**Hand-over after the visit: GPS camera quadcopter**

The customer is a brand that sells outdoor gadgets online, mostly to first-time pilots. They want a small ready-to-fly camera quadcopter that holds its position by satellite, sends live video and records to a microSD card (15 x 11 x 1 mm), which must come out without tools. They plan 100,000 a year and want to pay no more than 45 US dollars each, packed.

- **Flight:** 12 minutes per charge, with a mean draw of 22 W at most.
- **Battery:** they already stock the pack and its charger: two-cell lithium polymer, 7.4 V, 610 mAh, 36 g with its plugs, nominally 60 x 26 x 13.5 mm. Samples measure up to 61 x 27 x 14. It has a red two-pin JST RCY plug and a balance plug. Buyers must be able to change it by hand.
- **Mass:** 190 g at most, ready to fly.
- **Size:** it ships with its propellers on, so everything they sweep must lie within 340 x 340 mm, and the height within 60 mm.
- **Radio:** their handset controls at 2.4 GHz and receives video at 5.8 GHz. Both must work at 200 m in the open.
- **Surroundings:** dry weather, 0 to 40 °C, take-off from grass and paths.
- **Knocks:** parcels get thrown and beginners crash. It should fly again after a 1 m fall onto a hard floor.

Returns eat their margin. The two usual causes are broken propellers and propellers put back on the wrong arm. A buyer should be able to replace one with a small screwdriver and see from the parts where it belongs. Their repair desk wants to change a worn motor without soldering or cutting glue.

How it is built, and by whom, is open.

**Design reasoning**

**Twelve minutes from 4.5 watt-hours**

The pack decides most of this aircraft. It holds 7.4 V x 0.61 Ah = 4.5 Wh, and at 22 W that lasts 12.3 minutes. There is no spare energy, so I start with the rotors.

At the 190 g limit each rotor lifts 0.47 N. With a 136 mm disc, the ideal hover power is T^1.5 / √(2ρA) = 1.7 W a rotor, or 6.8 W for four. If 40% of the electrical power ends up in the air, the motors take 17 W. Video, radio and control add about 3 W, which makes 20 W. Ideal power rises as the diameter falls: small 68 mm rotors straight on the motor shafts would need 34 W for the motors alone. They lose.

Larger rotors would save more. With the same 29 mm between discs, the 340 mm limit allows about 155 mm, which would save 12%, but leaves no slack in the box. I take 136 mm rotors on a 165 mm square, which sweep 301 mm.

The price settles the motor. A brushless motor needs a six-transistor bridge, so 24 transistors in all; a brushed one needs a single transistor. I choose brushed coreless motors, 8.5 x 20 mm, and accept that they wear.

Such a motor can't turn a 136 mm rotor directly. I estimate 3.5 mN m at 5,750 rpm in hover at a likely 167 g, while the motor's rated torque is about 1.2 mN m. One spur stage of 11 to 60 teeth, 5.45 to 1, brings the motor's share down to 3.5 / 5.45 / 0.9 = 0.7 mN m at 31,000 rpm. At 7,500 rpm the motor runs at 41,000, under the 45,000 I allow it. With module 0.3 the centres are 10.65 mm apart and the gear is 18.4 mm across, which sets the pod's width at 23.4 mm.

**Keeping a small gear in mesh**

At module 0.3, motor and rotor shaft must not move apart. If two shells each held one of them, their tolerances would add up in the mesh. So one holder per rotor, moulded in glass-filled nylon, carries both the motor's sleeve and the tube for two 3 x 6 x 2 ball bearings, 19.5 mm apart between centres. It sits on two pegs and the shells clamp it. The pinion is 4.0 mm across its tips and passes the 4.6 mm hole under the motor, so a worn motor comes out upward with its pinion on. The sleeve is slit to its floor to let it go. The core pins for the bearings are ground for seats of 5.90 to 5.98 mm, since a seat of 6.00 mm would no longer grip a 6 mm bearing.

Pinion and gear are acetal mouldings. The 3 mm shaft is stainless steel, headed from wire because turning 400,000 a year from bar would waste time and metal; only its bearing length is ground. Its head lies under the gear, so lift passes from propeller through screw, shaft, head and gear hub into the lower bearing's inner ring. No press fit carries it.

The propellers are unfilled nylon, which bends in a crash. Each sits on a hexagon and is held by one M1.6 screw. The clockwise type has two pips on each blade and its arms two ridges; the other has three of each.

**Two shells and a level seam**

Separate arms plugged into a body would add four joints, each with wires to thread. Instead an upper and a lower ABS shell, each with its half of body, arms and pods, meet in a level plane 18 mm above the floor. Both pull straight from their moulds, apart from two slides for the door's hinge, and wires are laid in from above. Walls are 1.1 mm, and ribs and bosses have 0.6° of draft. Twelve 1.4 x 12 mm tapping screws from below close the shells.

Lift is no problem for the arms: 0.72 N at 92 mm is 66 N mm, and the slimmest lower half alone, with about 12 mm³ of section modulus, would see about 6 MPa, where ABS yields at about 40. The fall matters more: 0.19 kg from 1 m brings 1.9 J. The feet are therefore polycarbonate light covers with soft TPE pads, fixed by the pod screws.

Each arm carries two motor wires and two light wires in forks under its roof. The 2.4 GHz aerial lies on the floor of one front arm and the 5.8 GHz aerial in the other, about 6 mm clear of the wires. The satellite receiver looks up through the plastic canopy. The compass sits ahead of it on a brass screw, and the shield below it is stamped from brass, since steel would disturb it.

**Getting the pack in and keeping it there**

A belly hatch would put the pack's weight on its latch at every hard landing. I slide the pack in from the tail, on rails and under a moulded roof that also keeps it off the main board's solder joints. The bay takes 27.4 x 62 x 14.5 mm. A foam pad presses the pack up with about 4 N, eleven times its weight, and another presses it back with about 3 N against two fingers on the door. The foam is die cut.

The door hangs on a steel pin and latches with a hairpin spring moulded in one piece with it. Pressing its tab by 6° lowers the hook by 1.0 mm, and it overlaps its catch by 0.7 mm. The mated plugs lie behind the door, on leads long enough to draw them out.

**Building and mending it**

Light boards, aerials, video board and the camera with its bezel are fitted to the lower shell first, then bay roof and main board. The four drives are built aside, set on their pegs and plugged in. The top, with visor, receiver and compass, stands beside the frame while its two leads are plugged in, then closes. Covers, pads, screws, propellers, battery and door follow.

To change a motor, the repair desk takes off the propellers, twelve screws, the light covers and the top, and pulls one plug. Nothing is soldered or cut.

**What the brief gets**

- *12 minutes, 22 W:* to be tested. The 20 W worked out above would empty the pack in 13.5 minutes, which leaves little reserve for landing.
- *7.4 V pack, by hand:* met; the largest sample fits. Each pack needs a self-adhesive film tab under its rear end, by which it is drawn out.
- *Mass, 190 g:* met on paper. My budget is 155 g, but I estimate about 167 g for all the parts, still to be weighed.
- *Size:* met, 301 x 301 mm swept of 340 x 340 and 52 mm high of 60.
- *Card without tools:* to be tested. The card's end lies just inside a 12.8 mm slot in the belly's flank, where a fingernail has to reach it.
- *2.4 and 5.8 GHz:* met by separate radios and aerials. *200 m:* to be tested.
- *Position by satellite:* to be tested at full power, when motor currents disturb the compass most.
- *0 to 40 °C:* missed in still air, to be tested in flight. Even with its heat sink, the video board should stand about 50 K over still air, so 90 °C on a hot day. A microSD card usually bears only 85 °C, so the board's supply comes on with the rotors and goes off once the recording is saved, or 10 s after the rotors stop at the latest; the pilot has no picture before take-off, which the customer must be asked about. If the card still passes 85 °C in a hot hover, the heat sink must grow. At 0 °C the pack gives less, so the 12 minutes need a cold flight.
- *1 m fall:* to be tested, after working out what one foot and its arm can absorb of the 1.9 J.
- *Thrown parcels:* not shown; the box has still to be designed and drop-tested.
- *Propeller change:* met, one screw and matching marks. The marks only inform; the wrong propeller still fits until one hand gets a square drive, sized so that neither shape fits the other.
- *Motor change:* met.
- *45 dollars:* not costed; quotes for parts, moulds, assembly and packing are needed before release. Brushed motors with one transistor each, moulded structure and headed shafts serve it.

Some weak spots stay open. The battery plug is rated 3 A, but full speed would take 4.2 A and short peaks 6.8 A. The controller therefore holds the lasting current to 3 A by curbing climb and speed, never the lift for hover, and lands once hover alone needs more: at 190 g and 3.3 V a cell it takes 20 / 6.6 = 3.0 A. How long peaks may last has to be measured on a warm plug; if too briefly, the customer must be asked for a larger one. Pulling that plug takes a hand between the rear rotors, so the main board has an electronic main switch, which a stop command from the handset opens while the rotors turn. If that command fails, the plug is the only hard stop left, so the controller needs one that works without the radio, say on tipping over. The switch's button stands 18 mm high on the main board and comes up through a 5 mm hole in the canopy, 11 mm ahead of the satellite receiver. It ends below the propeller hubs and the canopy's crown, so a flat floor or box lid doesn't press it, but level with the blades of all four rotors, so it is only for use when they stand still. The pack has no protection board, which could cut out in flight; the controller must land in time. Once down with a low pack and the video board off, it also opens the main switch, since a pack run flat can catch fire on the charger. The gears are open to sand through the gap round each motor holder, which needs a lip before take-off from paths. Grass is to be tested: the blades turn 44 mm above the ground.

design.py (build123d, millimetres) builds the pieces and their assembly, and ends with product, the parts list, where each made piece names the folder of its shop programs. Its other words: bodies: what moves as one, the first standing still; joins: how the copies of a body hold; joints: a tree, each at 0 in the pose drawn; after: joints that move first; holds_by: the pair that keeps a setting, or hand, or load; loose: taken away before the rest moves; lifted: off the floor for this move; flexible: thin and springy; stops: copies that meet at the end of a range; couples: gears, screws, belts and cables; cables: drawn only; order: each copy with the way it comes from, and how far; show: about six seconds of the product at work; comes_out: pulls right out; in_place: wound, tied or threaded where it sits; limbs: a latch, tab or flap that bends as part of its piece; yearly: how many are made in a year; spec: the ratings, loads, sizes and flows of such a product; turn: leaves its place by turning; drives: what moves each axis; balances: it walks, flies, swims or balances; tolerances: datums, sizes and fits that matter, by piece. Part 1 of 3:

FILE: design.py
"""GPS camera quadcopter with four geared rotors. x to the right, y toward the nose, z up, the feet on z = 0."""

import math
from copy import deepcopy
from functools import cache

from build123d import *


# ---------------------------------------------------------------- airframe
ROTOR_PITCH = 165
FRONT_HEADING, REAR_HEADING = 45, -41  # right-hand arms, from the x axis
FRONT_BLADE, REAR_BLADE = 46, -42
SEAM = 18  # the shells meet in this plane
SEAM_GROOVE = (0.3, 0.35)  # shadow line along the seam: high, deep
GATE_AT, GATE_W, GATE_ROOM = (26.5, 2), 4, 0.5  # on each flank the gate's pad bridges it, and the lower rim has room for the gate's stub
WALL = 1.1
DRAFT = 0.6  # ribs, bosses and bores
SHUT_OFF = 3.5  # lean of the edges along which a mould's halves shut on each other
CORNER_R, RIB_R, SKIRT_R = 0.55, 0.3, 0.25  # inside corners: between walls, at the roots of ribs, and round the light cover's rim

# Hull: the right half of its outline at the seam, and that outline at other heights (z, nose, tail, half width, taper toward the nose)
HULL_PLAN = [(0, 57), (9, 55.4), (17.6, 51.2), (22.4, 45.4), (24.7, 37), (26, 25), (26.6, 10), (26.1, -5), (24.8, -20), (23, -32), (20.6, -41.5), (16.4, -49), (9, -53.7), (0, -55)]
HULL_LEVELS = [(SEAM, 57, -55, 26.6, 0), (23, 56.2, -54.5, 26.2, 0.02), (28.5, 52.8, -53.2, 25.2, 0.06), (34.5, 46.3, -50.8, 23.2, 0.11), (41, 37.5, -47, 19.9, 0.15), (48, 27, -41.5, 15.6, 0.18)]
BELLY_LEVELS = [(SEAM, 57, -55, 26.6, 0), (14, 56.4, -54.3, 25.6, 0), (10, 54, -52, 22.4, 0), (7, 47.5, -48, 17.8, 0), (4.8, 37, -41, 12.6, 0), (3, 26.5, -32.5, 8, 0)]
# Roof and canopy: y, height on the centre line, fall at CAMBER_AT to the side
CAMBER_AT = 16
ROOF_ROWS = [(60, 29.8, 0.6), (46, 34.5, 1.4), (30, 38.7, 1.8), (15, 41.7, 1.4), (0, 44.1, 0.7), (-15, 45.6, 0.3), (-30, 45.4, 0.4), (-44, 42, 1.2), (-58, 35, 2)]
CANOPY_ROWS = [(46, 35, 2.6), (30, 39.9, 3.2), (15, 43.3, 3.1), (0, 45.8, 2.4), (-15, 47.3, 2), (-30, 47, 2), (-44, 42.8, 2), (-52, 39, 2)]
CANOPY_PLAN = [(0, 41.5), (3, 40), (8.6, 34), (12.6, 23), (14, 8), (14, -8), (13.6, -22), (12.2, -33), (7.6, -41.6), (0, -44.5)]
CANOPY_LEVELS = [(33, 42.5, -46, 15.6, 0), (41, 40.5, -44.8, 14.4, 0), (49, 38.5, -43.6, 13.2, 0)]
CANOPY_CREASE = 0.45  # this share of the fall is straight, which leaves a crease along the middle
SHOULDER_R, ROOT_R = 2, 2.5

# Arms and pods lie in a frame of their own: the origin on the rotor axis, x outward along the arm.
ARM_ROWS = [(-92, 9.6, 30), (-80, 8.2, 29), (-68, 6.8, 27.7), (-56, 5.5, 26.6), (-44, 5, 26.2), (-30, 4.9, 26.2), (-16, 4.9, 26.6)]  # x, half width, top
ARM_BOTTOM, ARM_LEAN, ARM_R = 13, 6, 2.6
HANDS = [-1, 1, -1, 1]  # of the four rotors; 1: anticlockwise, seen from above
HAND_MARKS = {-1: 2, 1: 3}
RIDGE_X, RIDGE_PITCH = -22.5, 3
# Six-sided pod: z, tip (x, y), corner (x, y), back (x, y)
POD_SEAM = (SEAM, (13.4, 3.7), (1, 11.7), (-19.3, 6.7))
POD_DECK, POD_FLOOR, POD_SKIRT = 28, 12.2, 6
POD_UPPER = [POD_SEAM, (23, (12.6, 3.4), (-0.9, 11.2), (-19.1, 6.5)), (POD_DECK, (10.6, 3), (-3, 10.2), (-18.7, 6.2))]
POD_LOWER = [POD_SEAM, (POD_FLOOR, (13.1, 3.5), (2.2, 11), (-19, 6.4)), (POD_SKIRT, (12.5, 3.2), (3.5, 9.9), (-18.5, 5.8))]
POD_BULGE = 0.7  # of each side
SKIRT_ARCH = [(1.2, POD_SKIRT - 0.5), (-0.3, 8.8), (-2.6, 10.8), (-5.6, 11.8)]
COLLAR_TOP = 30
COWL_TOP, COWL_FRONT, COWL_LEAN, COWL_BLEND = 41.3, -10, 4, 1.5
COWL_LEVELS = [(POD_DECK - 2, -19, 8.1), (COWL_TOP, -17.1, 6.5)]  # z, back, half width
COLLAR_PLAN = [(-12, 7.3), (1.6, 7.2), (6.6, 3)]
DECK_OPENING = [(-11, 5.7), (1.2, 5.7), (4.9, 2.3)]
TIP_RIB, TIP_RIB_R = (6, 12.3, 3.4, 29.6), 0.8  # from x, to x, wide, top
COVER_LEVELS = [(POD_FLOOR, 1.4), (9, 1.47), (POD_SKIRT, 1.6), (3, 1.95), (1.5, 2.5), (0.6, 3.3)]  # light cover: z, drawn in from the skirt
COVER_ARCH = [(2.8, 0.1), (0.9, 2.4), (-0.4, 6), (-2.2, 8.6), (-5.2, 10), (-10, 10.4), (-20, 10.45)]  # deep enough for a wall and the light wires
COVER_WALL = 1.05
PAD_AT, PAD_SIZE, PAD_STEM, PAD_BARB = 5.7, (6.6, 3.4), (4.8, 1.9, 3.2), 0.25  # rubber pad

# Visor, bezel and door
VISOR_PLAN = [(0, 53), (4, 52.1), (8, 50.7), (12, 48.6), (16.6, 44.9), (19.4, 39.3), (21, 31.3), (18.6, 31.2), (17, 37.4), (15, 40.3), (12, 42.5), (8, 44.4), (4, 45.5), (0, 46.2)]
VISOR_FLANGE = [(0, 60), (12.2, 60), (12.4, 49.2), (14.6, 47.8), (16, 60), (28, 60), (28, 29.9), (17.6, 29.9), (15.9, 36.8), (14.2, 39.4), (11.4, 41.4), (7.5, 43.3), (3.7, 44.3), (0, 45)]
VISOR_FOOT, VISOR_BROW = 25, 34  # where the visor's flange ends, and where its window meets the roof
BEZEL_OPENING = [(10.5, 10), (18.4, SEAM), (16, 23.1)]  # x, z
BEZEL_FACE, BEZEL_SWEEP = 53.6, 0.3  # y on the centre line; set back for each mm across
BEZEL_RIBS, BEZEL_RIB_PITCH, BEZEL_RIB_LOW, BEZEL_RIB_RISE = 6, 1.5, 12.9, 0.04
PRONG_X = 9.8  # the two lower prongs before the bezel
PRONG_TIE, PRONG_TIE_ROOM = 11, 0.25  # top of the rib that ties each of them to the rib behind the bezel, and the bezel's room round it
LENS_Z, LENS_D, LENS_RING_D, LENS_RING_FRONT = 16.7, 10, 12.3, 56.3
FIT = 0.15  # between mouldings
DOOR_OPENING = [(13.8, 3), (14.6, SEAM), (14.1, 32)]  # x, z
LINTEL = DOOR_OPENING[-1][1]
HINGE_Y, HINGE_Z, HINGE_D, HINGE_PIN_D, HINGE_HALF, KNUCKLE_HALF = -41.2, 4.9, 3.6, 1.5, 8, 3.8
DOOR_SWING, DOOR_STOP = 178, (10.5, -48.25)
# The latch is a hairpin spring: its upper leg, the tongue, has a square hook and ends outside in a tab
TONGUE_W, TONGUE_T, TONGUE_TOP, TONGUE_GAP, TONGUE_PRESS = 14, 1.05, LINTEL - 0.25, 2, 6
TONGUE_TAB, TONGUE_TAB_R, TONGUE_ROOT, HOOK_W, CATCH_Y, CATCH = -54, 22, -39, 11, -49, 0.7
NOTCH_ROOM = 0.65  # either side of the tongue, at its hook
DOOR_FINGER = (9, 16, 4.6, 3)  # x, z, wide, high

# ---------------------------------------------------------------- rotor drive, in the pod's frame
MODULE, PINION_TEETH, GEAR_TEETH, SHIFT, BACKLASH = 0.3, 11, 60, 0.25, 0.08
MOTOR_X = -MODULE * (PINION_TEETH + GEAR_TEETH) / 2
MOTOR_D, MOTOR_L, MOTOR_SHAFT_D, MOTOR_SHAFT_L = 8.5, 20, 1, 3.8  # 8520 coreless motor
PLATE_Z, PLATE_TOP = 17.2, 18.2  # the holder's foot
SLEEVE_D, SLEEVE_SLIT, MOTOR_SEAT = 10.5, 2.4, 2.8
SLEEVE_SLOT, WEB = (-7.8, 32.2), 2.2  # either side of the web the sleeve is open from this x and z
TUBE_RING_D, TUBE_WAIST_D, TUBE_WAIST, TUBE_TOP = 8.5, 7.4, (29.2, 35.4), 38.7
TUBE_WINDOW, TUBE_RIB = (-2, 1.2, 30, 33.8), 1.2  # from x, to x, from z, to z
BEARING_BORE, BEARING_D, BEARING_W = 3, 6, 2  # MR63
GEAR_Z, GEAR_FACE, GEAR_HUB_D, GEAR_WEB = 14.4, 2.2, 5.2, 0.9
PINION_Z, PINION_L, TOOTH_LEAD = 13.7, 3.3, 0.35
SHAFT_FOOT, SHAFT_HEAD_D = 13.8, 4.2  # the head under the gear carries the lift
SHAFT_TOP, SHAFT_HEX_Z, SHAFT_HEX, KNURL_D = 47.5, 39.4, 2.55, 3.1
THREAD_D, THREAD_PITCH, THREAD_L, THREAD_DRILL, THREAD_DRILL_L = 1.6, 0.35, 4.5, 1.25, 6
HUB_TOP, HUB_D, HUB_SEAT, HUB_BORE = 52, 7.4, 50.2, 3.6
HUB_Z = TUBE_TOP + 0.3  # end play of the shaft
# Blade: radius, leading and trailing edge (y), their heights (z), thickness
BLADE_ROWS = [(2, -2.9, 2.9, 48.1, 46.5, 2.2), (5, -4.2, 3.4, 48.4, 46.1, 1.9), (8, -5, 4.8, 48.5, 45.6, 1.6), (11, -5.6, 7.3, 48.5, 45, 1.4), (14, -6, 9.4, 48.5, 44.4, 1.3), (17, -6.4, 10.2, 48.5, 44.2, 1.2),
              (23, -6.7, 9.4, 48.4, 44.5, 1.2), (32, -6.8, 7.6, 48.3, 45, 1.1), (44, -6.1, 5.5, 48, 45.6, 1), (56, -4.9, 3.6, 47.7, 46.2, 0.8), (68, -2.9, 1.7, 47.4, 46.7, 0.7)]
BLADE_STEP, BLADE_TIP = 3, (6, 3.8)
PIP_R, PIP_PITCH, PIP_D, PIP_H = 6.5, 1.8, 1.1, 0.25
BLADE_EDGE = 0.6  # blunt edges
BLADE_CAMBER = 0.07  # of the chord: 0.72 N at 7,600 rpm

# ---------------------------------------------------------------- fastenings
SCREW_D, SCREW_HEAD_D, PILOT_D, CLEAR_D = 1.4, 2.7, 1.1, 1.6
SHELL_SCREW_L, BOARD_SCREW_L, PROP_SCREW_L = 12, 4, 6
BOSS_D, RIB, PEG_D = 3.2, 0.95, 1.2
POD_SCREWS = [(-8.8, 7.1), (-8.8, -7.1)]
POD_SCREW_Z = POD_FLOOR - COVER_WALL
POD_PEGS = [(11.3, 0), (-17.3, 0)]
ROOT_SCREW_X, ROOT_SCREW_Z, ROOT_WELL_D, ROOT_BOSS_Z = -72, 14.4, 3.3, 21
RIB_ROWS = ARM_ROWS[3:6]
FORKS, FORK_TOP, FORK_SLOT = (-25, -66), 23.4, (1.4, 1.7)  # wide, deep: they hold the wires under the arm's roof, away from seam and aerial
RIM_TABS = (3, 6, 7, 10)  # at these points of the hull's outline
TAB_HEIGHT = 1.6
# Limits of the press fits, under and over the size as drawn; the moulds' core pins are ground to them
BEARING_SEAT_LIMITS, MOTOR_SEAT_LIMITS, HINGE_BORE_LIMITS = [-0.07, 0.01], [-0.045, 0.045], [-0.03, 0.035]
GEAR_BORE_LIMITS, KNURL_LIMITS, PINION_BORE_LIMITS = [-0.05, 0.02], [-0.02, 0.02], [-0.03, 0.03]

# ---------------------------------------------------------------- electrics
# The bay takes packs of up to 27.4 x 62 x 14.5: one foam pad presses them under its roof, another against the door.
BATTERY_W, BATTERY_L, BATTERY_H, BATTERY_Y, BATTERY_Z = 26, 60, 13.5, -9, 10.1
BATTERY_BACK, BATTERY_FRONT = BATTERY_Y - BATTERY_L / 2, BATTERY_Y + BATTERY_L / 2
BAY_HALF, BAY_TOP, BAY_END, BAY_RAIL_X, BAY_RAIL_Z = BATTERY_W / 2 + 0.85, 19.3, BATTERY_FRONT + 2, 9, BATTERY_Z - 1
BAY_FLOOR = BELLY_LEVELS[-1][0] + WALL
BAY_ROOF_Z, BAY_ROOF_T, BAY_ROOF_FOOT, BAY_ROOF_BACK, BAY_ROOF_FLARE = BATTERY_Z + BATTERY_H, 0.95, BAY_TOP + 0.3, BATTERY_BACK + 1, (3, 1)
BAY_WINDOWS, BAY_WINDOW = (-8, 10), (18, 14)  # at y; wide, long
BAY_BOSS_D, SPIGOT, BAY_ROOF_R = 4, (2.3, 0.7), 0.8
BAY_WALL_Y, BAY_WALL_Z = BATTERY_FRONT + 4.2, 15
BATTERY_PAD, BATTERY_PAD_Y, BATTERY_PAD_RAMP = (10, 30, 8), -13, (10, 4.5)  # polyether foam, 20 kPa at a quarter's squeeze: 4 N
END_PAD, FOAM_R = (20, 7, 6), 1  # the same foam: 3 N
PULL_TAB_W, PULL_TAB_T, PULL_TAB_STUCK, PULL_TAB_FREE, PULL_TAB_R, PULL_TAB_BEND = 10, 0.15, 14, (8, 6), 5, 68
VENTS = range(4, 23, 3)
BOARD_W, BOARD_L, BOARD_T, BOARD_Z, BOARD_R = 38, 58, 1, BAY_ROOF_Z + 2.6, 3
BOARD_TOP = BOARD_Z + BOARD_T
CORNERS = [(1, 1), (-1, 1), (-1, -1), (1, -1)]
BOARD_SCREWS = [(x * 16, y * 21.5) for x, y in CORNERS]
MOTOR_SOCKETS, LIGHT_SOCKETS = ([(x * across, y * along) for x, y in CORNERS] for across, along in ((15.6, 15.4), (16.2, 9.4)))
POWER_PADS = [(-11, -26.4), (-7.4, -26.4)]  # plus, minus
AERIAL_SOCKET, AERIAL_D, AERIAL_L, AERIAL_X, AERIAL_Z = (-9.5, 26.7), 1.1, 31, -59, ARM_BOTTOM + 2
SENSOR_SOCKETS = [(-15.5, 0), (15.5, 0)]  # receiver, compass
MAIN_BUTTON, BUTTON_BODY, BUTTON_STEM, BUTTON_HOLE_D = (0, 7), (6, 6, 3.5), (3.5, 18), 5  # the stem (wide, top above the board) comes up through the canopy
RIBBON_SOCKET, BAROMETER, SHIELD_AT = (0, 24.6), (8.4, 24.6), (3, 24.6)
SHIELD_W, SHIELD_L, SHIELD_H, SHIELD_T, SHIELD_R, SHIELD_VENT = 18, 7, 2.8, 0.3, 0.3, 1.5
CLIP, CLIP_BASE = (1.1, 5, 1.3), 0.15
SHIELD_CLIPS = [(SHIELD_AT[0] + side * (SHIELD_W - SHIELD_T) / 2, SHIELD_AT[1]) for side in (1, -1)]
POWER_LEAD_D, POTTING = 1.6, (3.8, 2.6)  # 22 AWG in silicone; wide, high
MOTOR_WIRE_D, LIGHT_WIRE_D = 0.7, 0.4
MOTOR_WIRES = {-1: ("red", "blue"), 1: ("black", "white")}  # by the rotor's hand, at the motor's two terminals; red or white goes to pin 1, the battery's plus
BAROMETER_FOAM = (5, 6, 2)  # open cells; it is stuck under the shield, and its dry face lies on the sensor
THIN_BOARD = 0.8
LIGHT_BOARD = [(0.4, 5.2), (4.8, 5.2), (9, 1.9)]
LIGHT_Z, LIGHT_SCREW, LIGHT_PEG, LIGHT_WIRES_Y = 8.2, (7, 0), (1.8, 0), 2.7
WIRE_SLOT, WIRE_SLOT_SIZE, GEAR_WALL_X = (-15.3, 3.3), (2.2, 3.2), -13.6  # the light's lead and its plug pass the pod's floor behind a wall
COMPASS_AT, COMPASS_SIZE, COMPASS_SCREW, COMPASS_PEG = (0, 24, 35.2), (19, 12), (7, 0), (-7.5, 0)
COMPASS_PADS = [(x, -4.4) for x in (-3, -1, 1, 3)]
GPS_AT, GPS_SIZE, GPS_PATCH, GPS_SCREW_X = (0, -16, 39.3), (30, 21), (18, 18, 4), 12.4
VIDEO_AT, VIDEO_SIZE = (0, 34, 10.6), (29, 19)
VIDEO_SCREWS = [(-11, 4), (-11, -6.3)]
SENDER_AT, SENDER, VIDEO_AERIAL_SOCKET = (9, 1.3), (10, 14, 2.2), (10, -7.7)
HEAT_SINK, FINS, FIN_T = (14, 14, 8), 6, 0.6  # with it the video board has 25 cm2, and stands about 50 K over still air
CARD, CARD_END = (15, 11, 1), 19  # microSD
CARD_SLOT = [(18.2, 27.6), (22.5, 27.6), (20.8, 40.4), (16, 40.4)]
CAMERA_W, CAMERA_BACK, CAMERA_NECK = 12, 45.5, 50.6
PLUG_AT, BALANCE_AT = (5, -46.2, 21.6), (-1.2, -42.6, 13.6)
SOCKET_L, PLUG_L, PLUG_STROKE = 16.5, 6.5, 7.5


def slope(degrees):
    return math.tan(math.radians(degrees))


def pod_places():
    """Front right, front left, rear left, rear right."""
    half = ROTOR_PITCH / 2
    return [Pos(half, half) * Rot(0, 0, FRONT_HEADING), Pos(-half, half) * Rot(0, 0, 180 - FRONT_HEADING), Pos(-half, -half) * Rot(0, 0, 180 - REAR_HEADING), Pos(half, -half) * Rot(0, 0, REAR_HEADING)]


PODS = pod_places()


def both_sides(half):
    """A closed outline from its half at positive y."""
    return half + [(x, -y) for x, y in half[::-1]]


def left_and_right(half):
    """A closed outline from its half at positive x."""
    return half + [(-x, y) for x, y in half[::-1] if x]


def drawn_in(outline, inset):
    """An anticlockwise outline with each side moved inward."""
    corners = [Vector(*p) for p in outline]
    inward = [Vector(0, 0, 1).cross(b - a).normalized() for a, b in zip(corners, corners[1:] + corners[:1])]
    return [p + (m + n) * (inset / (1 + m.dot(n))) for p, m, n in zip(corners, inward[-1:] + inward, inward)]


def prism(outline, plane, depth, taper=0):
    with BuildPart() as block:
        with BuildSketch(plane):
            with BuildLine():
                Polyline(outline, close=True)
            make_face()
        extrude(amount=abs(depth), dir=plane.z_dir * math.copysign(1, depth), taper=taper)
    return block.part


def post(at, d, free, root):
    """A drafted boss, peg or core hole: d across at the height free, growing toward root."""
    radii = (d / 2, d / 2 + abs(root - free) * slope(DRAFT))
    with BuildPart() as cone:
        with Locations((*at, (free + root) / 2)):
            Cone(*(radii if free < root else radii[::-1]), abs(root - free))
    return cone.part


def rib(at, size, free, root, draft=DRAFT):
    """A drafted rib: size in x and y at the height free, growing toward root."""
    high = abs(root - free)
    grow = high * slope(draft)
    with BuildPart() as wall:
        with Locations(Pos(*at, (free + root) / 2) * Rot(math.copysign(90, free - root), 0, 0)):
            Wedge(size[0] + 2 * grow, high, size[1] + 2 * grow, grow, grow, size[0] + grow, size[1] + grow)
    return wall.part


def blunt_rib(at, size, top):
    """A rib on the belly, its upright edges rounded."""
    with BuildPart() as wall:
        add(rib(at, size, top, BELLY_LEVELS[-1][0]))
        fillet(wall.edges().filter_by(lambda edge: abs(edge.tangent_at().Z) > 0.9), RIB_R)
    return wall.part


def pin(at, d, low, high):
    with BuildPart() as round_bar:
        with Locations((*at, (low + high) / 2)):
            Cylinder(d / 2, high - low)
    return round_bar.part


def less_ribs(room, ribs):
    """The room in a moulding less these ribs, each rounded at its root and where it runs into another."""
    with BuildPart() as rest:
        add(room)
        for wall in ribs:
            before, top = rest.part, min(wall.bounding_box().max.Z, SEAM)
            add(wall, mode=Mode.SUBTRACT)
            fillet([edge for edge in new_edges(before, wall, combined=rest.part) if edge.center().Z < top - 0.01], RIB_R)
    return rest.part


def in_pods(shapes):
    return [place * deepcopy(shape) for place in PODS for shape in shapes]


# ---------------------------------------------------------------- the skin
@cache
def swell(part, wall=0.0):
    """A smooth body through one outline at several heights. With a wall, the room inside; its last level is then a floor."""
    plan, levels = {"hull": (HULL_PLAN, HULL_LEVELS), "belly": (HULL_PLAN, BELLY_LEVELS), "canopy": (CANOPY_PLAN, CANOPY_LEVELS)}[part]
    start = len(plan) // 2
    outline = plan[start::-1] + [(-x, y) for x, y in plan[1:-1]] + plan[:start:-1]
    front, back, widest = plan[0][1], plan[-1][1], max(x for x, _ in plan)
    rings = [[Vector(x * half / widest * (1 - taper * max(y, 0) / front), tail + (y - back) * (nose - tail) / (front - back), z) for x, y in outline] for z, nose, tail, half, taper in levels]
    steps = [0.0]
    for a, b in zip(outline, outline[1:] + outline[:1]):
        steps.append(steps[-1] + math.dist(a, b))
    up = math.copysign(1, levels[-1][0] - levels[0][0])
    sections = []
    for k, ring in enumerate(rings):
        if wall:
            below, above = rings[max(k - 1, 0)], rings[min(k + 1, len(rings) - 1)]
            normals = [(ring[(i + 1) % len(ring)] - ring[i - 1]).cross((above[i] - below[i]) * up).normalized() for i in range(len(ring))]
            if k == 0:
                normals = [Vector(n.X, n.Y).normalized() for n in normals]
            lift = 0 if k == 0 else -wall * up if k == len(rings) - 1 else -wall * sum(n.Z for n in normals) / len(normals)
            ring = [p + Vector(0, 0, lift) - Vector(n.X, n.Y) * ((wall + lift * n.Z) / (1 - n.Z**2)) for p, n in zip(ring, normals)]
        sections.append(Face(Wire([Edge.make_spline(ring, periodic=True, parameters=steps)])))
    with BuildPart() as body:
        loft(sections)
    return body.part


def vault(rows, half, wall=0.0, crease=0.0):
    """All that lies under a cambered roof."""
    with BuildPart() as body:
        for y, top, fall in rows:
            at = lambda x: (x, top - 1.04 * wall - fall * (crease * abs(x) / CAMBER_AT + (1 - crease) * (x / CAMBER_AT) ** 2))
            with BuildSketch(Plane.XZ.offset(-y)):
                with BuildLine():
                    for a, b in ((-half, 0), (0, half)) if crease else ((-half, half),):
                        ThreePointArc(at(a), at((a + b) / 2), at(b))
                    Polyline(at(half), (half, 0), (-half, 0), at(-half))
                make_face()
        loft()
    return body.part


def arm_skin(side, wall):
    """The half of an arm above (1) or below (-1) the seam."""
    with BuildPart() as arm:
        for x, half, top in ARM_ROWS:
            high = (top - SEAM if side > 0 else SEAM - ARM_BOTTOM) - wall
            wide = half - wall
            with BuildSketch(Plane.YZ.offset(x)) as section:
                Polygon(*[(-wide, SEAM), (wide, SEAM), (wide - high * slope(ARM_LEAN), SEAM + side * high), (high * slope(ARM_LEAN) - wide, SEAM + side * high)][::side], align=None)
                fillet(section.vertices().group_by(Axis.Y)[-1 if side > 0 else 0], ARM_R * half / ARM_ROWS[-1][1] * (1 if side > 0 else 0.8) - wall)
        loft()
    return arm.part


def pod_outline(level, inset=0.0, z=None):
    """One level of the pod: six arcs, drawn in by the inset."""
    corners = drawn_in(both_sides(list(level[1:])), inset)
    with BuildSketch(Plane.XY.offset(level[0] if z is None else z)) as outline:
        with BuildLine():
            for a, b in zip(corners, corners[1:] + corners[:1]):
                SagittaArc(a, b, -POD_BULGE)
        make_face()
    return outline.sketch


def under_arch(curve, top=None, lift=0.0):
    """All that lies below and behind an arch across the pod."""
    with BuildPart() as room:
        with BuildSketch(Plane.XZ):
            with BuildLine():
                arch = Spline(curve)
                if lift:
                    arch = Spline([arch @ (k / 12) + (arch % (k / 12)).rotate(Axis.Z, -90) * lift for k in range(13)], mode=Mode.REPLACE)
                start, end = arch @ 0, arch @ 1
                Polyline(end, *([(end.X - 1, top), (-24, top)] if top else [(-24, end.Y)]), (-24, -2), (start.X, -2), start)
            make_face()
        extrude(amount=15, both=True)
    return room.part


def in_skirt():
    """The light cover's room under the pod's floor."""
    with BuildPart() as room:
        loft([pod_outline(POD_LOWER[-1], inset, z) for z, inset in ((POD_SKIRT - 1, WALL - 0.02), (POD_FLOOR, WALL + 0.08))])
        fillet(room.faces().sort_by(Axis.Z)[-1].edges(), SKIRT_R)
    return room.part


def pod_skin(side, wall):
    """The pod above or below the seam; the room inside ends under the deck and over the floor."""
    with BuildPart() as pod:
        loft([pod_outline(level, 1.06 * wall) for level in (POD_UPPER if side > 0 else POD_LOWER)])
        if wall:
            split(bisect_by=Plane.XY.offset(POD_DECK - wall if side > 0 else POD_FLOOR + wall), keep=Keep.BOTTOM if side > 0 else Keep.TOP)
            if side < 0:
                fillet(pod.faces().sort_by(Axis.Z)[0].edges(), CORNER_R)
        elif side < 0:
            add(in_skirt(), mode=Mode.SUBTRACT)
            add(under_arch(SKIRT_ARCH, POD_FLOOR), mode=Mode.SUBTRACT)
    return pod.part


def cowl_skin(wall):
    """The hood over the motor. Its flat front is opened later."""
    with BuildPart() as cowl:
        for z, back, half in COWL_LEVELS:
            with BuildSketch(Plane.XY.offset(z - wall)):
                with BuildLine():
                    hood = Spline([(MOTOR_X + (back + wall - MOTOR_X) * math.sin(a), (half - wall) * math.cos(a)) for a in map(math.radians, range(-20, 201, 20))])
                    Line(hood @ 1, hood @ 0)
                make_face()
        loft()
        fillet(cowl.faces().sort_by(Axis.Z)[-1].edges().sort_by(Axis.X)[0], 1.6 - wall)
    return cowl.part


def hollowed(body, room):
    """A half shell: the faces of the body and of the room in it, closed by the rim between them."""
    at_seam = lambda face: face.geom_type == GeomType.PLANE and abs(face.center().Z - SEAM) < 1e-4 and abs(face.normal_at().Z) > 0.99
    rim = body.faces().filter_by(at_seam)[0].cut(*room.faces().filter_by(at_seam))
    return Solid(Shell([face for face in body.faces() + room.faces() if not at_seam(face)] + rim.faces()))


@cache
def roofed_hull(wall=0.0):
    with BuildPart() as hull:
        add(swell("hull", wall))
        add(vault(ROOF_ROWS, 29, wall), mode=Mode.INTERSECT)
        if wall < SHOULDER_R:
            fillet(hull.edges().filter_by(lambda e: e.bounding_box().min.Z > SEAM + 5), SHOULDER_R - wall)
    return hull.part


def canopied_hull(wall=0.0):
    with BuildPart() as hull:
        add(swell("canopy", wall))
        add(vault(CANOPY_ROWS, 18, wall, CANOPY_CREASE), mode=Mode.INTERSECT)
        add(roofed_hull(wall))
    return hull.part


def airframe(hull, limb, blend=0):
    """Four limbs on the hull, blended in at their roots."""
    limbs = in_pods([limb])
    with BuildPart() as body:
        add([hull, *limbs])
        if blend:
            fillet([e for e in new_edges(hull, *limbs, combined=body.part) if abs(e.center().Z - SEAM) > 0.01], blend)
    return body.part


# ---------------------------------------------------------------- shells and covers
def bezel_opening(inset=0.0):
    (low_x, low_z), (mid_x, mid_z), (top_x, top_z) = BEZEL_OPENING
    return prism(left_and_right([(low_x - inset / 2, low_z + 2 * inset), (mid_x - 1.5 * inset, mid_z), (top_x - inset / 2, top_z - inset)]), Plane.XZ.offset(-CAMERA_BACK - 1), -16)


def door_opening(inset=0.0, front=HINGE_Y + 0.2):
    low, mid, top = DOOR_OPENING
    return prism(left_and_right([(low[0] - inset, low[1]), (mid[0] - inset, mid[1]), (top[0] - inset, top[1] - inset)]), Plane.XZ.offset(-front), 20)


def visor_window():
    """Its edge toward the roof leans."""
    outline, brow = left_and_right(VISOR_PLAN)[::-1], left_and_right(VISOR_PLAN[len(VISOR_PLAN) // 2 :])
    sections = []
    for z in (VISOR_FOOT, VISOR_BROW + 4):
        leaning = drawn_in(outline, (VISOR_BROW - z) * slope(SHUT_OFF))
        sections.append(Face(Wire.make_polygon([(moved.X, moved.Y, z) if corner in brow else (*corner, z) for corner, moved in zip(outline, leaning)])))
    with BuildPart() as window:
        loft(sections, ruled=True)
    return window.part


def bezel_y(x):
    return BEZEL_FACE - BEZEL_SWEEP * abs(x)


def barrel(d, start, end):
    """A round on the door's hinge axis."""
    with BuildPart() as knuckle:
        with BuildSketch(Plane.YZ.offset(start)):
            with Locations((HINGE_Y, HINGE_Z)):
                Circle(d / 2)
        extrude(amount=end - start)
    return knuckle.part


def shifted(at, by):
    return (at[0] + by[0], at[1] + by[1])


def cowl_mouth(floor=COLLAR_TOP):
    """All that lies before the cowl's open front, which is blended into the collar."""
    edge = lambda z: (COWL_FRONT + (COWL_TOP - z) * slope(COWL_LEAN), z)
    with BuildPart() as mouth:
        add(prism([edge(floor), (6, floor), (6, COWL_TOP + 1), edge(COWL_TOP + 1)], Plane.XZ.offset(-9), 18))
        if floor == COLLAR_TOP:
            fillet(mouth.edges().filter_by(Axis.Y).group_by(Axis.Z)[0].sort_by(Axis.X)[0], COWL_BLEND)
    return mouth.part


def deck_opening():
    """The motor holder stands up through it."""
    return prism(both_sides(DECK_OPENING), Plane.XY.offset(SEAM + 0.1), COLLAR_TOP + 1 - SEAM)


def bezel_prongs(side):
    """They stand before the bezel, in its opening. The lower ones are tied under it to the ribs behind."""
    x, z = (13.5, BEZEL_OPENING[-1][1]) if side > 0 else (PRONG_X, BEZEL_OPENING[0][1])
    long, free, root = (1.5, z - 1.2, z + 1.7) if side > 0 else (1, z + 2.3, z - 0.1)
    with BuildPart() as prong:
        add(rib((0, bezel_y(x) + 0.35 + long / 2), (RIB, long), free, root))
        if side < 0:
            add(rib((0, bezel_y(x) - WALL / 2), (RIB + 2 * (free - PRONG_TIE) * slope(DRAFT), WALL + 1.4), PRONG_TIE, root))
    return [Pos(right * x, 0) * prong.part for right in (1, -1)]


def door_stop(side, top):
    # The door shuts against it
    return rib((side * DOOR_STOP[0], DOOR_STOP[1] + 0.9), (RIB, 1.8), LINTEL - 1.3, top)


def door_stops():
    return [door_stop(side, LINTEL + 0.5) for side in (1, -1)]


@cache
def upper_outside():
    tip_from, tip_to, tip_wide, tip_top = TIP_RIB
    with BuildPart() as tip:
        add(rib(((tip_from + tip_to) / 2, 0), (tip_to - tip_from, tip_wide), tip_top, POD_DECK - 4, draft=4))
        fillet(tip.edges().group_by(Axis.Z)[-1].sort_by(Axis.X)[-1], TIP_RIB_R)
    with BuildPart() as limb:
        add([arm_skin(1, 0), pod_skin(1, 0), cowl_skin(0), tip.part])
        add(prism(both_sides(COLLAR_PLAN)[::-1], Plane.XY.offset(POD_DECK - 0.5), COLLAR_TOP - POD_DECK + 0.5, taper=8))
    ridge = rib((0, 0), (1.2, 5.6), ARM_ROWS[-1][2] + 0.2, ARM_ROWS[-1][2] - 1.6, draft=12)
    with BuildPart() as outside:
        add(airframe(canopied_hull(), limb.part, ROOT_R))
        add([place * Pos(RIDGE_X - k * RIDGE_PITCH, 0) * ridge for place, hand in zip(PODS, HANDS) for k in range(HAND_MARKS[hand])])
    return outside.part


@cache
def seam_groove():
    """A thin layer over the seam, less the land on which the upper shell stands."""
    high, deep = SEAM_GROOVE
    outline = upper_outside().faces().sort_by(Axis.Z)[0].outer_wire().offset_2d(-deep)
    land = Wire([Edge.make_spline([edge @ (k / 24) for k in range(25)]) if edge.geom_type == GeomType.OFFSET else edge for edge in outline.edges()])
    with BuildPart() as layer:
        with BuildSketch(Plane.XY.offset(SEAM)):
            Rectangle(2 * ROTOR_PITCH, 2 * ROTOR_PITCH)
        extrude(amount=high)
        extrude(Face(land), amount=high, dir=(0, 0, 1), mode=Mode.SUBTRACT)
        with Locations([(side * GATE_AT[0], GATE_AT[1], SEAM) for side in (1, -1)]):
            Box(2, GATE_W, 2, mode=Mode.SUBTRACT)
    return layer.part


@cache
def upper_room():
    # The inside of the upper shell, round its bosses and ribs
    boards = [(shifted(GPS_AT, (side * GPS_SCREW_X, 0)), GPS_AT[2]) for side in (1, -1)] + [(shifted(COMPASS_AT, COMPASS_SCREW), COMPASS_AT[2])]
    compass_post = shifted(COMPASS_AT, COMPASS_PEG)
    with BuildPart() as limb:
        add([arm_skin(1, WALL), pod_skin(1, WALL), cowl_skin(WALL)])
        add([post(at, BOSS_D - 0.2, PLATE_TOP, COWL_TOP) for at in POD_SCREWS] + [post((ROOT_SCREW_X, 0), BOSS_D, ROOT_BOSS_Z, COLLAR_TOP)], mode=Mode.SUBTRACT)
        add([rib((x, y + math.copysign(2, y)), (BOSS_D - 0.35, 4), PLATE_TOP, POD_DECK) for x, y in POD_SCREWS], mode=Mode.SUBTRACT)
        add([pin(at, PILOT_D, SEAM, POD_SCREW_Z + SHELL_SCREW_L + 0.6) for at in POD_SCREWS] + [pin((ROOT_SCREW_X, 0), PILOT_D, SEAM, ROOT_SCREW_Z + SHELL_SCREW_L + 0.6)])
        add(rib((POD_PEGS[0][0] + 1, 0), (5, 2.4), PLATE_TOP, POD_DECK), mode=Mode.SUBTRACT)  # holds the motor holder's tip down
        add([rib((MOTOR_X - 2, y), (9, RIB), PLATE_TOP + MOTOR_L + 0.3, COWL_TOP) for y in (2.9, -2.9)], mode=Mode.SUBTRACT)  # they keep the motor in mesh
        add([rib((x, 0), (RIB, 3 * half), top - 3, top) for x, half, top in RIB_ROWS], mode=Mode.SUBTRACT)
        add([rib((x, 0), (RIB, 16), FORK_TOP + FIT, COLLAR_TOP) for x in FORKS], mode=Mode.SUBTRACT)  # they close the wire forks
    with BuildPart() as hull:
        add(canopied_hull(WALL))
        add([post(at, BOSS_D, z, 48) for at, z in [*boards, (compass_post, COMPASS_AT[2])]] + [post(compass_post, PEG_D, COMPASS_AT[2] - THIN_BOARD - 0.3, COMPASS_AT[2] + 1)], mode=Mode.SUBTRACT)
        add([pin(at, PILOT_D, z - 1, z + BOARD_SCREW_L - 0.2) for at, z in boards])
        add([rib((x, CATCH_Y - 2.5), (RIB, 5), LINTEL, 42) for x in (-4.5, 0, 4.5)] + [door_stop(side, 42) for side in (1, -1)], mode=Mode.SUBTRACT)  # the door's catch
    return airframe(hull.part, limb.part)


def make_upper_shell():
    with BuildPart() as shell:
        add(hollowed(upper_outside(), upper_room()))
        add([visor_window(), bezel_opening(), door_opening(), *in_pods([cowl_mouth() + deck_opening()])], mode=Mode.SUBTRACT)
        add(post(MAIN_BUTTON, BUTTON_HOLE_D, 42, 48), mode=Mode.SUBTRACT)  # the main switch's button comes up through it
        add(seam_groove(), mode=Mode.SUBTRACT)
        add(bezel_prongs(1) + door_stops())
    return shell.part


def locating_tab(reach):
    # A rib on the lower shell's wall, which lies at y = 0; its ear stands inside the upper shell's rim
    ear = -WALL - FIT
    outline = [(-reach, 8), (0, 8), (0, SEAM - 0.5), (ear, SEAM - 0.5), (ear, SEAM + 0.3), (ear - 0.4, SEAM + TAB_HEIGHT), (0.15 - reach, SEAM + TAB_HEIGHT)]
    with BuildPart() as tab:
        add(prism(outline, Plane.YZ.offset(-RIB), 2 * RIB))
        add(rib((0, 0), (RIB, 12), SEAM + TAB_HEIGHT + 1, 7), mode=Mode.INTERSECT)
    return tab.part


def arm_ribs():
    # The wire forks, and the root screw's well
    forks = [rib((x, 0), (RIB + 0.05, FORK_SLOT[0] + 2 * RIB), FORK_TOP, ARM_BOTTOM) - rib((x, 0), (3, FORK_SLOT[0]), FORK_TOP - FORK_SLOT[1], FORK_TOP + 1) for x in FORKS]
    return [*forks, post((ROOT_SCREW_X, 0), ROOT_WELL_D + 2, ROOT_SCREW_Z + WALL, ARM_BOTTOM)]


@cache
def limb_fittings():
    # Bosses, pegs and tabs in the lower half of an arm and its pod
    tab = locating_tab(2.7)
    with BuildPart() as fittings:
        add([post(at, BOSS_D, PLATE_Z, POD_FLOOR) for at in POD_SCREWS] + [post(at, 2.6, PLATE_Z, POD_FLOOR) for at in POD_PEGS])
        add([post(at, PEG_D, PLATE_TOP - 0.1, PLATE_Z - 1) for at in POD_PEGS])
        add([rib((POD_PEGS[0][0] + 1.5, 0), (3, 1.8), PLATE_Z - 0.4, POD_FLOOR), *(rib((x, y + math.copysign(1.5, y)), (BOSS_D - 0.3, 3), PLATE_Z, POD_FLOOR) for x, y in POD_SCREWS)])
        add(post((ROOT_SCREW_X, 0), BOSS_D + 0.5, ROOT_BOSS_Z, ARM_BOTTOM))
        for x, half, _ in RIB_ROWS:
            add([rib((x, 0), (RIB + 0.4, 2 * half), AERIAL_Z, ARM_BOTTOM), Pos(x, half) * tab, Pos(x, -half) * Rot(0, 0, 180) * tab])
        with BuildSketch(Plane.YZ.offset(AERIAL_X)):  # the aerial's seats
            with Locations((0, AERIAL_Z)):
                Circle(AERIAL_D / 2 + 0.03)
        extrude(amount=AERIAL_L, mode=Mode.SUBTRACT)
    return fittings.part


def bay_ribs():
    # The bay's side walls, rails and end walls; the video board's rest and bosses
    bay, back, front = BAY_HALF + RIB / 2, BATTERY_BACK + 1.5, BAY_END + 0.7
    ribs = [blunt_rib(shifted(VIDEO_AT, (9, 1.6 - VIDEO_SIZE[1] / 2)), (5, RIB), VIDEO_AT[2]), *(post(shifted(VIDEO_AT, at), BOSS_D, VIDEO_AT[2], 3) for at in VIDEO_SCREWS)]
    for side in (1, -1):
        ribs += [blunt_rib((side * bay, (back + front) / 2), (RIB, front - back), BAY_TOP),
                 blunt_rib((side * BAY_RAIL_X, (back + BAY_END + 1.5) / 2), (RIB, BAY_END - back - 0.5), BAY_RAIL_Z),
                 blunt_rib((side * (bay + BAY_RAIL_X) / 2, BAY_END + RIB / 2), (bay - BAY_RAIL_X + 3, RIB), BAY_WALL_Z - 0.5)]
    return ribs


def nose_ribs():
    # The camera is bonded to a bulkhead, on two ledges and between two cheeks; two more ribs stand behind the bezel
    ribs = [blunt_rib((0, CAMERA_BACK - 0.74), (26, 1.2), LENS_Z - 1.3)]
    for side in (1, -1):
        ribs += [rib((side * PRONG_X, bezel_y(PRONG_X) - WALL - 2.6), (RIB, 4.4), LENS_Z - 2, 3),
                 blunt_rib((side * 3, CAMERA_NECK - 3.1), (RIB, 5.2), LENS_Z - CAMERA_W / 2),
                 blunt_rib((side * (CAMERA_W / 2 + 0.12 + RIB / 2), CAMERA_BACK + 1.5), (RIB, 4), LENS_Z - 2)]
    return ribs


@cache
def hull_fittings():
    # Bosses for the bay roof, posts behind the camera, and the rim's tabs
    tab = locating_tab(3.2)
    with BuildPart() as fittings:
        add([Pos(x, y) * Rot(0, 0, 180 * (x > 0)) * post((0, 0), BOSS_D + 0.4, BAY_ROOF_FOOT, 3) for x, y in BOARD_SCREWS])
        add([post(at, SPIGOT[0], BAY_ROOF_FOOT + SPIGOT[1], BAY_ROOF_FOOT - 1) for at in BOARD_SCREWS[::2]])
        for side in (1, -1):
            add(rib((side * 4.5, CAMERA_BACK - 0.92), (1.2, 1.5), LENS_Z + 4, 3))
            for k in RIM_TABS:
                (x0, y0), (x, y), (x1, y1) = HULL_PLAN[k - 1 : k + 2]
                add(Pos(side * x, y) * Rot(0, 0, side * math.degrees(math.atan2(y1 - y0, x1 - x0))) * tab)
        add([pin(at, PILOT_D, BOARD_TOP - SHELL_SCREW_L - 0.8, BOARD_Z) for at in BOARD_SCREWS], mode=Mode.SUBTRACT)
    return fittings.part


def above_seam():
    """What stands up from the lower shell into the upper one."""
    with BuildPart() as tops:
        add([hull_fittings(), *bay_ribs(), *in_pods([limb_fittings(), *arm_ribs()])])
        split(bisect_by=Plane.XY.offset(SEAM))
    return tops.part


@cache
def lower_outside():
    with BuildPart() as limb:
        add([arm_skin(-1, 0), pod_skin(-1, 0)])
        # under the pod, the light board's boss and peg; under the arm, a well for the screw's head
        add([post(LIGHT_SCREW, BOSS_D, LIGHT_Z, POD_FLOOR + 0.3), post(LIGHT_PEG, 2.4, LIGHT_Z, POD_FLOOR + 0.3), post(LIGHT_PEG, PEG_D, LIGHT_Z - THIN_BOARD - 0.2, LIGHT_Z + 0.5)])
        fillet(limb.edges(Select.LAST).filter_by_position(Axis.Z, POD_FLOOR - 0.01, POD_FLOOR + 0.01), RIB_R)
        add([pin(LIGHT_SCREW, PILOT_D, LIGHT_Z, LIGHT_Z + BOARD_SCREW_L - 0.2), post((ROOT_SCREW_X, 0), ROOT_WELL_D, ROOT_SCREW_Z, ARM_BOTTOM - 1)], mode=Mode.SUBTRACT)
    return airframe(swell("belly"), limb.part, ROOT_R)


@cache
def lower_room():
    with BuildPart() as limb:
        add(less_ribs(arm_skin(-1, WALL), arm_ribs()))
        add(less_ribs(pod_skin(-1, WALL), [rib((GEAR_WALL_X, 0), (RIB, 17), PLATE_Z - 0.3, POD_FLOOR)]))  # a wall between the gears and the light's wires
        add(limb_fittings(), mode=Mode.SUBTRACT)
    with BuildPart() as hull:
        add(less_ribs(swell("belly", WALL), bay_ribs() + nose_ribs()))
        add([pin(shifted(VIDEO_AT, at), PILOT_D, VIDEO_AT[2] - BOARD_SCREW_L + 0.2, VIDEO_AT[2]) for at in VIDEO_SCREWS])
    with BuildPart() as room:
        add(in_pods([limb.part]))
        Box(2 * (BAY_HALF + 2 * RIB), ROTOR_PITCH, 3 * SEAM, mode=Mode.SUBTRACT)  # the arms end beside the bay
        add(hull.part)
        add(hull_fittings(), mode=Mode.SUBTRACT)
    return room.part


def floor_holes():
    # Screw holes, slots for the light wires, and vents
    limb = [pin(at, CLEAR_D, POD_FLOOR, PLATE_Z) for at in POD_SCREWS] + [post((ROOT_SCREW_X, 0), CLEAR_D, ROOT_SCREW_Z, ROOT_BOSS_Z), rib(WIRE_SLOT, WIRE_SLOT_SIZE, POD_FLOOR, POD_FLOOR + 2)]
    with BuildPart() as vents:
        with BuildSketch(Plane.XY.offset(BELLY_LEVELS[-1][0])):
            with Locations([(0, y) for y in VENTS]):
                SlotOverall(8, 1.4)
        extrude(amount=2)
    return [*in_pods(limb), *vents.solids()]


def gate_pockets():
    return [rib((side * GATE_AT[0], GATE_AT[1]), (3.4, GATE_W + 1), SEAM - GATE_ROOM, SEAM + 1, draft=10) for side in (1, -1)]


def card_slot():
    return prism(CARD_SLOT, Plane.XY, ARM_BOTTOM - 0.2)


def knuckle_gap():
    with BuildPart() as gap:
        with Locations((0, HINGE_Y, HINGE_Z)):
            Box(2 * (KNUCKLE_HALF + FIT), HINGE_D + 0.6, 5)
    return gap.part


def hinge_lugs():
    # Either side of the door's knuckle
    inner, top = KNUCKLE_HALF + FIT, HINGE_Z + HINGE_D / 2
    with BuildPart() as lugs:
        add(barrel(HINGE_D, inner, HINGE_HALF))
        add(prism([(HINGE_Y, HINGE_Z), (HINGE_Y + 3, HINGE_Z), (HINGE_Y + 3, top - 0.5), (HINGE_Y, top + 0.1)], Plane.YZ.offset(inner), HINGE_HALF - inner))
        mirror(about=Plane.YZ)
    return lugs.part


def hinge_bore():
    return barrel(HINGE_PIN_D, -HINGE_HALF, HINGE_HALF)


def make_lower_shell():
    with BuildPart() as shell:
        add(hollowed(lower_outside(), lower_room()))
        add([bezel_opening() - nose_ribs(), door_opening() + knuckle_gap(), card_slot(), *gate_pockets()], mode=Mode.SUBTRACT)
        add([above_seam(), hinge_lugs(), *bezel_prongs(-1)])
        add([hinge_bore(), *floor_holes()], mode=Mode.SUBTRACT)
    return shell.part


def across(outline, wide):
    """A prism along x from its outline (y, z)."""
    return prism(outline, Plane.YZ.offset(-wide / 2), wide)


def latch_plan(tail_half, hook_half):
    """Seen from above, with these half widths behind the hook. From there on both legs narrow toward their bend."""
    hook, nose, half = CATCH_Y + FIT, TONGUE_ROOT + TONGUE_T + 1, TONGUE_W / 2
    step = [(hook_half, hook)] if hook_half > half else []
    outline = [(tail_half, HULL_PLAN[-1][1] - 2), *step, (half, hook), (half - (nose - hook) * slope(SHUT_OFF), nose)]
    return prism(left_and_right(outline), Plane.XY.offset(LINTEL - 6), 10)


def notch_plan():
    half = TONGUE_W / 2 + NOTCH_ROOM
    return latch_plan(half + (CATCH_Y + FIT - HULL_PLAN[-1][1] + 2) * slope(SHUT_OFF), half)


def under_tongue(y):
    return (y, TONGUE_TOP - TONGUE_T + (TONGUE_ROOT - y) * slope(DRAFT))


def latch_notch():
    # The tab comes out through it; it runs on between the latch's legs, flush with their sides
    tail, hook, floor = HULL_PLAN[-1][1] - 2, CATCH_Y + FIT, TONGUE_TOP - TONGUE_T - TONGUE_GAP
    with BuildPart() as notch:
        add(across([(tail, floor - 0.2), (TONGUE_ROOT, floor), under_tongue(TONGUE_ROOT), under_tongue(hook), (hook, LINTEL + 2), (tail, LINTEL + 2.5)], 2 * TONGUE_W))
        add(notch_plan(), mode=Mode.INTERSECT)
    return notch.part


def latch_legs():
    """The lower leg, which grows from the door; and the tongue with its bend and hook."""
    tail, hook, under, half = HULL_PLAN[-1][1], CATCH_Y + FIT, TONGUE_TOP - TONGUE_T, TONGUE_W / 2
    floor, nose = under - TONGUE_GAP, TONGUE_ROOT + TONGUE_T
    lower = across([(tail, floor - TONGUE_T - 0.2), (TONGUE_ROOT, floor - TONGUE_T), (TONGUE_ROOT, floor + 0.3), (tail, floor + 0.3)], 2 * TONGUE_W) & notch_plan() & swell("hull", WALL / 2)
    tab_end = pin((0, TONGUE_TAB + TONGUE_TAB_R + 0.02), 2 * TONGUE_TAB_R, SEAM, LINTEL)  # it follows the tail's curve
    with BuildPart() as tongue:
        add(across([under_tongue(TONGUE_TAB), under_tongue(TONGUE_ROOT), (TONGUE_ROOT, floor - TONGUE_T), (nose - 0.6, floor - TONGUE_T + 0.02), (nose, floor - 0.4), (nose, under + 0.4), (nose - 0.6, TONGUE_TOP - 0.02),
                    (hook, TONGUE_TOP + 0.1), (TONGUE_TAB, TONGUE_TOP + 0.03)], 2 * TONGUE_W) & latch_plan(half - 0.25, half) & tab_end)
        add(across([(hook, under + 0.5), (hook + 2.6, under + 0.5), (hook + 2.6, TONGUE_TOP), (hook + 0.5, LINTEL + CATCH), (hook, LINTEL + CATCH)], HOOK_W))
    return lower, tongue.part


def door_fittings():
    # Knuckle with two ribs, and two cross-shaped fingers against which the pack is pressed
    tail, crown = HULL_PLAN[-1][1], HINGE_Z + HINGE_D / 2
    finger_x, finger_z, finger_w, finger_h = DOOR_FINGER
    with BuildPart() as fittings:
        add(barrel(HINGE_D, -KNUCKLE_HALF, KNUCKLE_HALF))
        add(across([(HINGE_Y, HINGE_Z), (HINGE_Y, crown + 0.05), (HINGE_Y - 4.5, crown + 0.15), (HINGE_Y - 2, HINGE_Z + 0.8)], 2 * KNUCKLE_HALF))
        for x, z, size, front in ((finger_x, finger_z, (WALL, finger_h), BATTERY_BACK), (finger_x, finger_z, (finger_w, RIB), BATTERY_BACK), (KNUCKLE_HALF - 0.8, crown + 0.9, (WALL, 4.2), HINGE_Y)):
            add([(Pos(side * x, 0, z) * Rot(-90, 0, 0) * rib((0, 0), size, front, tail)) & swell("belly", WALL / 2) for side in (1, -1)])
    return fittings.part


def lug_reliefs():
    reach = HINGE_D / 2 + 0.35
    outline = [(HINGE_Y + reach, 2), (HINGE_Y + reach, 9), (HINGE_Y - reach + 0.8, 9), (HINGE_Y - reach, HINGE_Z + 0.8), (HINGE_Y - reach, 2)]
    return [prism(outline, Plane.YZ.offset(side * KNUCKLE_HALF), side * (HINGE_HALF + 0.25 - KNUCKLE_HALF)) for side in (1, -1)]

def door_bore():
    return barrel(HINGE_PIN_D + 0.2, -KNUCKLE_HALF, KNUCKLE_HALF)


def door_panel(part):
    """The door above or below the seam; its sides are chamfered on the inside."""
    with BuildPart() as panel:
        add(hollowed(swell(part), swell(part, WALL)))
        add(door_opening(0.2, HINGE_Y), mode=Mode.INTERSECT)
        sides = panel.faces().filter_by(GeomType.PLANE).filter_by(lambda face: abs(face.normal_at().X) > 0.9)
        chamfer([face.edges().sort_by(SortBy.LENGTH)[-2:].sort_by(Axis.Y)[-1] for face in sides], 0.7)
    return panel.part


def make_battery_door():
    lower_leg, tongue = latch_legs()
    with BuildPart() as door:
        add([door_panel("hull"), door_panel("belly"), lower_leg])
        add([*lug_reliefs(), latch_notch()], mode=Mode.SUBTRACT)
        add([door_fittings(), tongue])
        add(door_bore(), mode=Mode.SUBTRACT)
    return door.part


def roof_flare(floor):
    """Two points (y, z) of the bay roof's underside or top, which turns up at the mouth."""
    long, rise = BAY_ROOF_FLARE
    return [(BAY_ROOF_BACK, floor + rise), (BAY_ROOF_BACK + long, floor)]


def make_bay_roof():
    # It stands between the pack and the main board's solder joints, and takes the pack's weight in a crash
    top, front, half = BAY_ROOF_Z + BAY_ROOF_T, BAY_WALL_Y + WALL, BAY_HALF + WALL + 0.2
    skirt_back = BAY_ROOF_BACK + BAY_ROOF_FLARE[0] + 0.3
    with BuildPart() as roof:
        add(across([*roof_flare(BAY_ROOF_Z), (front + 0.2, BAY_ROOF_Z), (front + 0.2, top), *roof_flare(top)[::-1]], 2 * half))
        fillet([edge for face in roof.faces().filter_by(lambda f: f.normal_at().Z > 0.9) for edge in face.edges() if abs(edge.center().X) > BAY_HALF], BAY_ROOF_R)
        add([rib((side * (BAY_HALF + WALL / 2), (skirt_back + front - 0.3) / 2), (WALL, front - 0.3 - skirt_back), BAY_ROOF_FOOT + 0.1, BAY_ROOF_Z) for side in (1, -1)])
        add(rib((0, BAY_WALL_Y + WALL / 2), (2 * (BAY_HALF + WALL) + 0.1, WALL), BAY_WALL_Z, BAY_ROOF_Z))
        in_bay = lambda edge: abs(edge.center().X) < BAY_HALF and skirt_back + 1 < edge.center().Y < BAY_WALL_Y and BAY_ROOF_FOOT + 1 < edge.center().Z < top
        fillet([edge for edge in roof.edges() if in_bay(edge)], CORNER_R)
        with BuildSketch(Plane.XY.offset(BAY_ROOF_Z)):
            with Locations([(0, y) for y in BAY_WINDOWS]):
                RectangleRounded(*BAY_WINDOW, 4)
        extrude(amount=BAY_ROOF_T, mode=Mode.SUBTRACT)
        add([post(at, BAY_BOSS_D, free, BAY_ROOF_Z) for at in BOARD_SCREWS for free in (BAY_ROOF_FOOT, BOARD_Z)])
        add([post(at, CLEAR_D, BOARD_Z, BAY_ROOF_FOOT) for at in BOARD_SCREWS], mode=Mode.SUBTRACT)
        add([post(at, SPIGOT[0] + 2 * FIT, BAY_ROOF_FOOT + SPIGOT[1] + 0.2, BAY_ROOF_FOOT) for at in BOARD_SCREWS], mode=Mode.SUBTRACT)
    return roof.part


def make_visor():
    with BuildPart() as flange:
        add(hollowed(roofed_hull(WALL + 0.08), roofed_hull(2 * WALL + 0.1)))
        add(prism(left_and_right(VISOR_FLANGE)[::-1], Plane.XY.offset(VISOR_FOOT), 15, taper=1), mode=Mode.INTERSECT)
    with BuildPart() as visor:
        add(hollowed(roofed_hull(), roofed_hull(1.5 * WALL)))
        add(prism(drawn_in(left_and_right(VISOR_PLAN)[::-1], FIT), Plane.XY.offset(VISOR_FOOT - 0.8), 15, DRAFT), mode=Mode.INTERSECT)
        split(bisect_by=Plane.XY.offset(VISOR_FOOT))
        add(flange.part)
    return visor.part


def air_inlets():
    """Slots between the bezel's ribs and a gap along its top lead air over the video board to the floor vents."""
    (low_x, low_z), (mid_x, _), (top_x, top_z) = BEZEL_OPENING
    inner = LENS_RING_D / 2 + 0.6
    with BuildPart() as inlets:
        with BuildSketch(Plane.XZ.offset(-CAMERA_BACK)):
            for k in range(BEZEL_RIBS - 1):
                z = BEZEL_RIB_LOW + (k + 0.5) * BEZEL_RIB_PITCH
                outer = min(low_x + (z - low_z) * (mid_x - low_x) / (SEAM - low_z) - 2.4, top_x - 0.6)
                with Locations(((inner + outer) / 2, z + BEZEL_RIB_RISE * (inner + outer) / 2)):
                    Rectangle(outer - inner, 0.44, rotation=math.degrees(math.atan(BEZEL_RIB_RISE)))
            Polygon((0, top_z - 1.3), (12.4, top_z - 1.1), (12.6, top_z), (0, top_z), align=None)
            mirror(about=Plane.YZ)
        extrude(amount=-12)
    return inlets.part


def make_camera_bezel():
    low, top = BEZEL_OPENING[0][1] - 2, BEZEL_OPENING[-1][1] + 1
    section = [(BEZEL_FACE - WALL, top), (BEZEL_FACE - WALL, low), (BEZEL_FACE, low)]
    for k in range(BEZEL_RIBS):
        z = BEZEL_RIB_LOW + k * BEZEL_RIB_PITCH
        section += [(BEZEL_FACE, z - 0.5), (BEZEL_FACE + 0.7, z - 0.25), (BEZEL_FACE + 0.7, z + 0.25), (BEZEL_FACE, z + 0.5)]
    with BuildPart() as bezel:
        with BuildSketch(Plane.YZ):
            Polygon(*section, (BEZEL_FACE, top), align=None)
        extrude(amount=21, dir=(1, -BEZEL_SWEEP, BEZEL_RIB_RISE))
        mirror(about=Plane.YZ)
        add(bezel_opening(0.2), mode=Mode.INTERSECT)
        add(air_inlets(), mode=Mode.SUBTRACT)
        # notches for the prongs' ties
        add([rib((side * PRONG_X, bezel_y(PRONG_X)), (RIB + 2 * PRONG_TIE_ROOM, 4 * WALL), PRONG_TIE + PRONG_TIE_ROOM, low) for side in (1, -1)], mode=Mode.SUBTRACT)
        with BuildSketch(Plane.XZ.offset(-CAMERA_NECK)):
            with Locations((0, LENS_Z)):
                Circle(LENS_RING_D / 2)
        extrude(amount=CAMERA_NECK - LENS_RING_FRONT, taper=1)
        seat = LENS_D / 2 + 0.08
        with BuildSketch(Plane.XY.offset(LENS_Z)):  # the lens barrel's seat, behind it a lead-in
            Polygon((0, CAMERA_NECK), (seat + 0.2, CAMERA_NECK), (seat, LENS_RING_FRONT - 2.6), (seat, LENS_RING_FRONT), (0, LENS_RING_FRONT), align=None)
        revolve(axis=Axis((0, 0, LENS_Z), (0, 1, 0)), mode=Mode.SUBTRACT)
    return bezel.part


def cover_skin(wall):
    with BuildPart() as cup:
        loft([pod_outline(POD_LOWER[-1], inset + 1.12 * wall, z) for z, inset in COVER_LEVELS])
        add(under_arch(COVER_ARCH, lift=wall), mode=Mode.SUBTRACT)
        if wall:
            split(bisect_by=Plane.XY.offset(COVER_LEVELS[-1][0] + wall), keep=Keep.TOP)
    return cup.part


def head_recesses():
    return [post(at, SCREW_HEAD_D + 0.4, POD_SCREW_Z, POD_SKIRT) for at in POD_SCREWS]


def make_light_cover():
    with BuildPart() as cover:
        add(cover_skin(0))
        add(cover_skin(COVER_WALL), mode=Mode.SUBTRACT)
        with BuildSketch(Plane.XY.offset(POD_SCREW_Z)):
            with Locations([(x, y - math.copysign(0.6, y)) for x, y in POD_SCREWS]):
                SlotCenterToCenter(1.2, 3.9, rotation=90)
        extrude(amount=COVER_WALL)
        add([pin(at, CLEAR_D, POD_SCREW_Z, POD_FLOOR) for at in POD_SCREWS] + head_recesses(), mode=Mode.SUBTRACT)
        with BuildSketch():
            with Locations((PAD_AT, 0)):
                SlotOverall(PAD_STEM[0] - 0.1, PAD_STEM[1] - 0.1, rotation=90)
        extrude(amount=PAD_STEM[2], mode=Mode.SUBTRACT)
    return cover.part
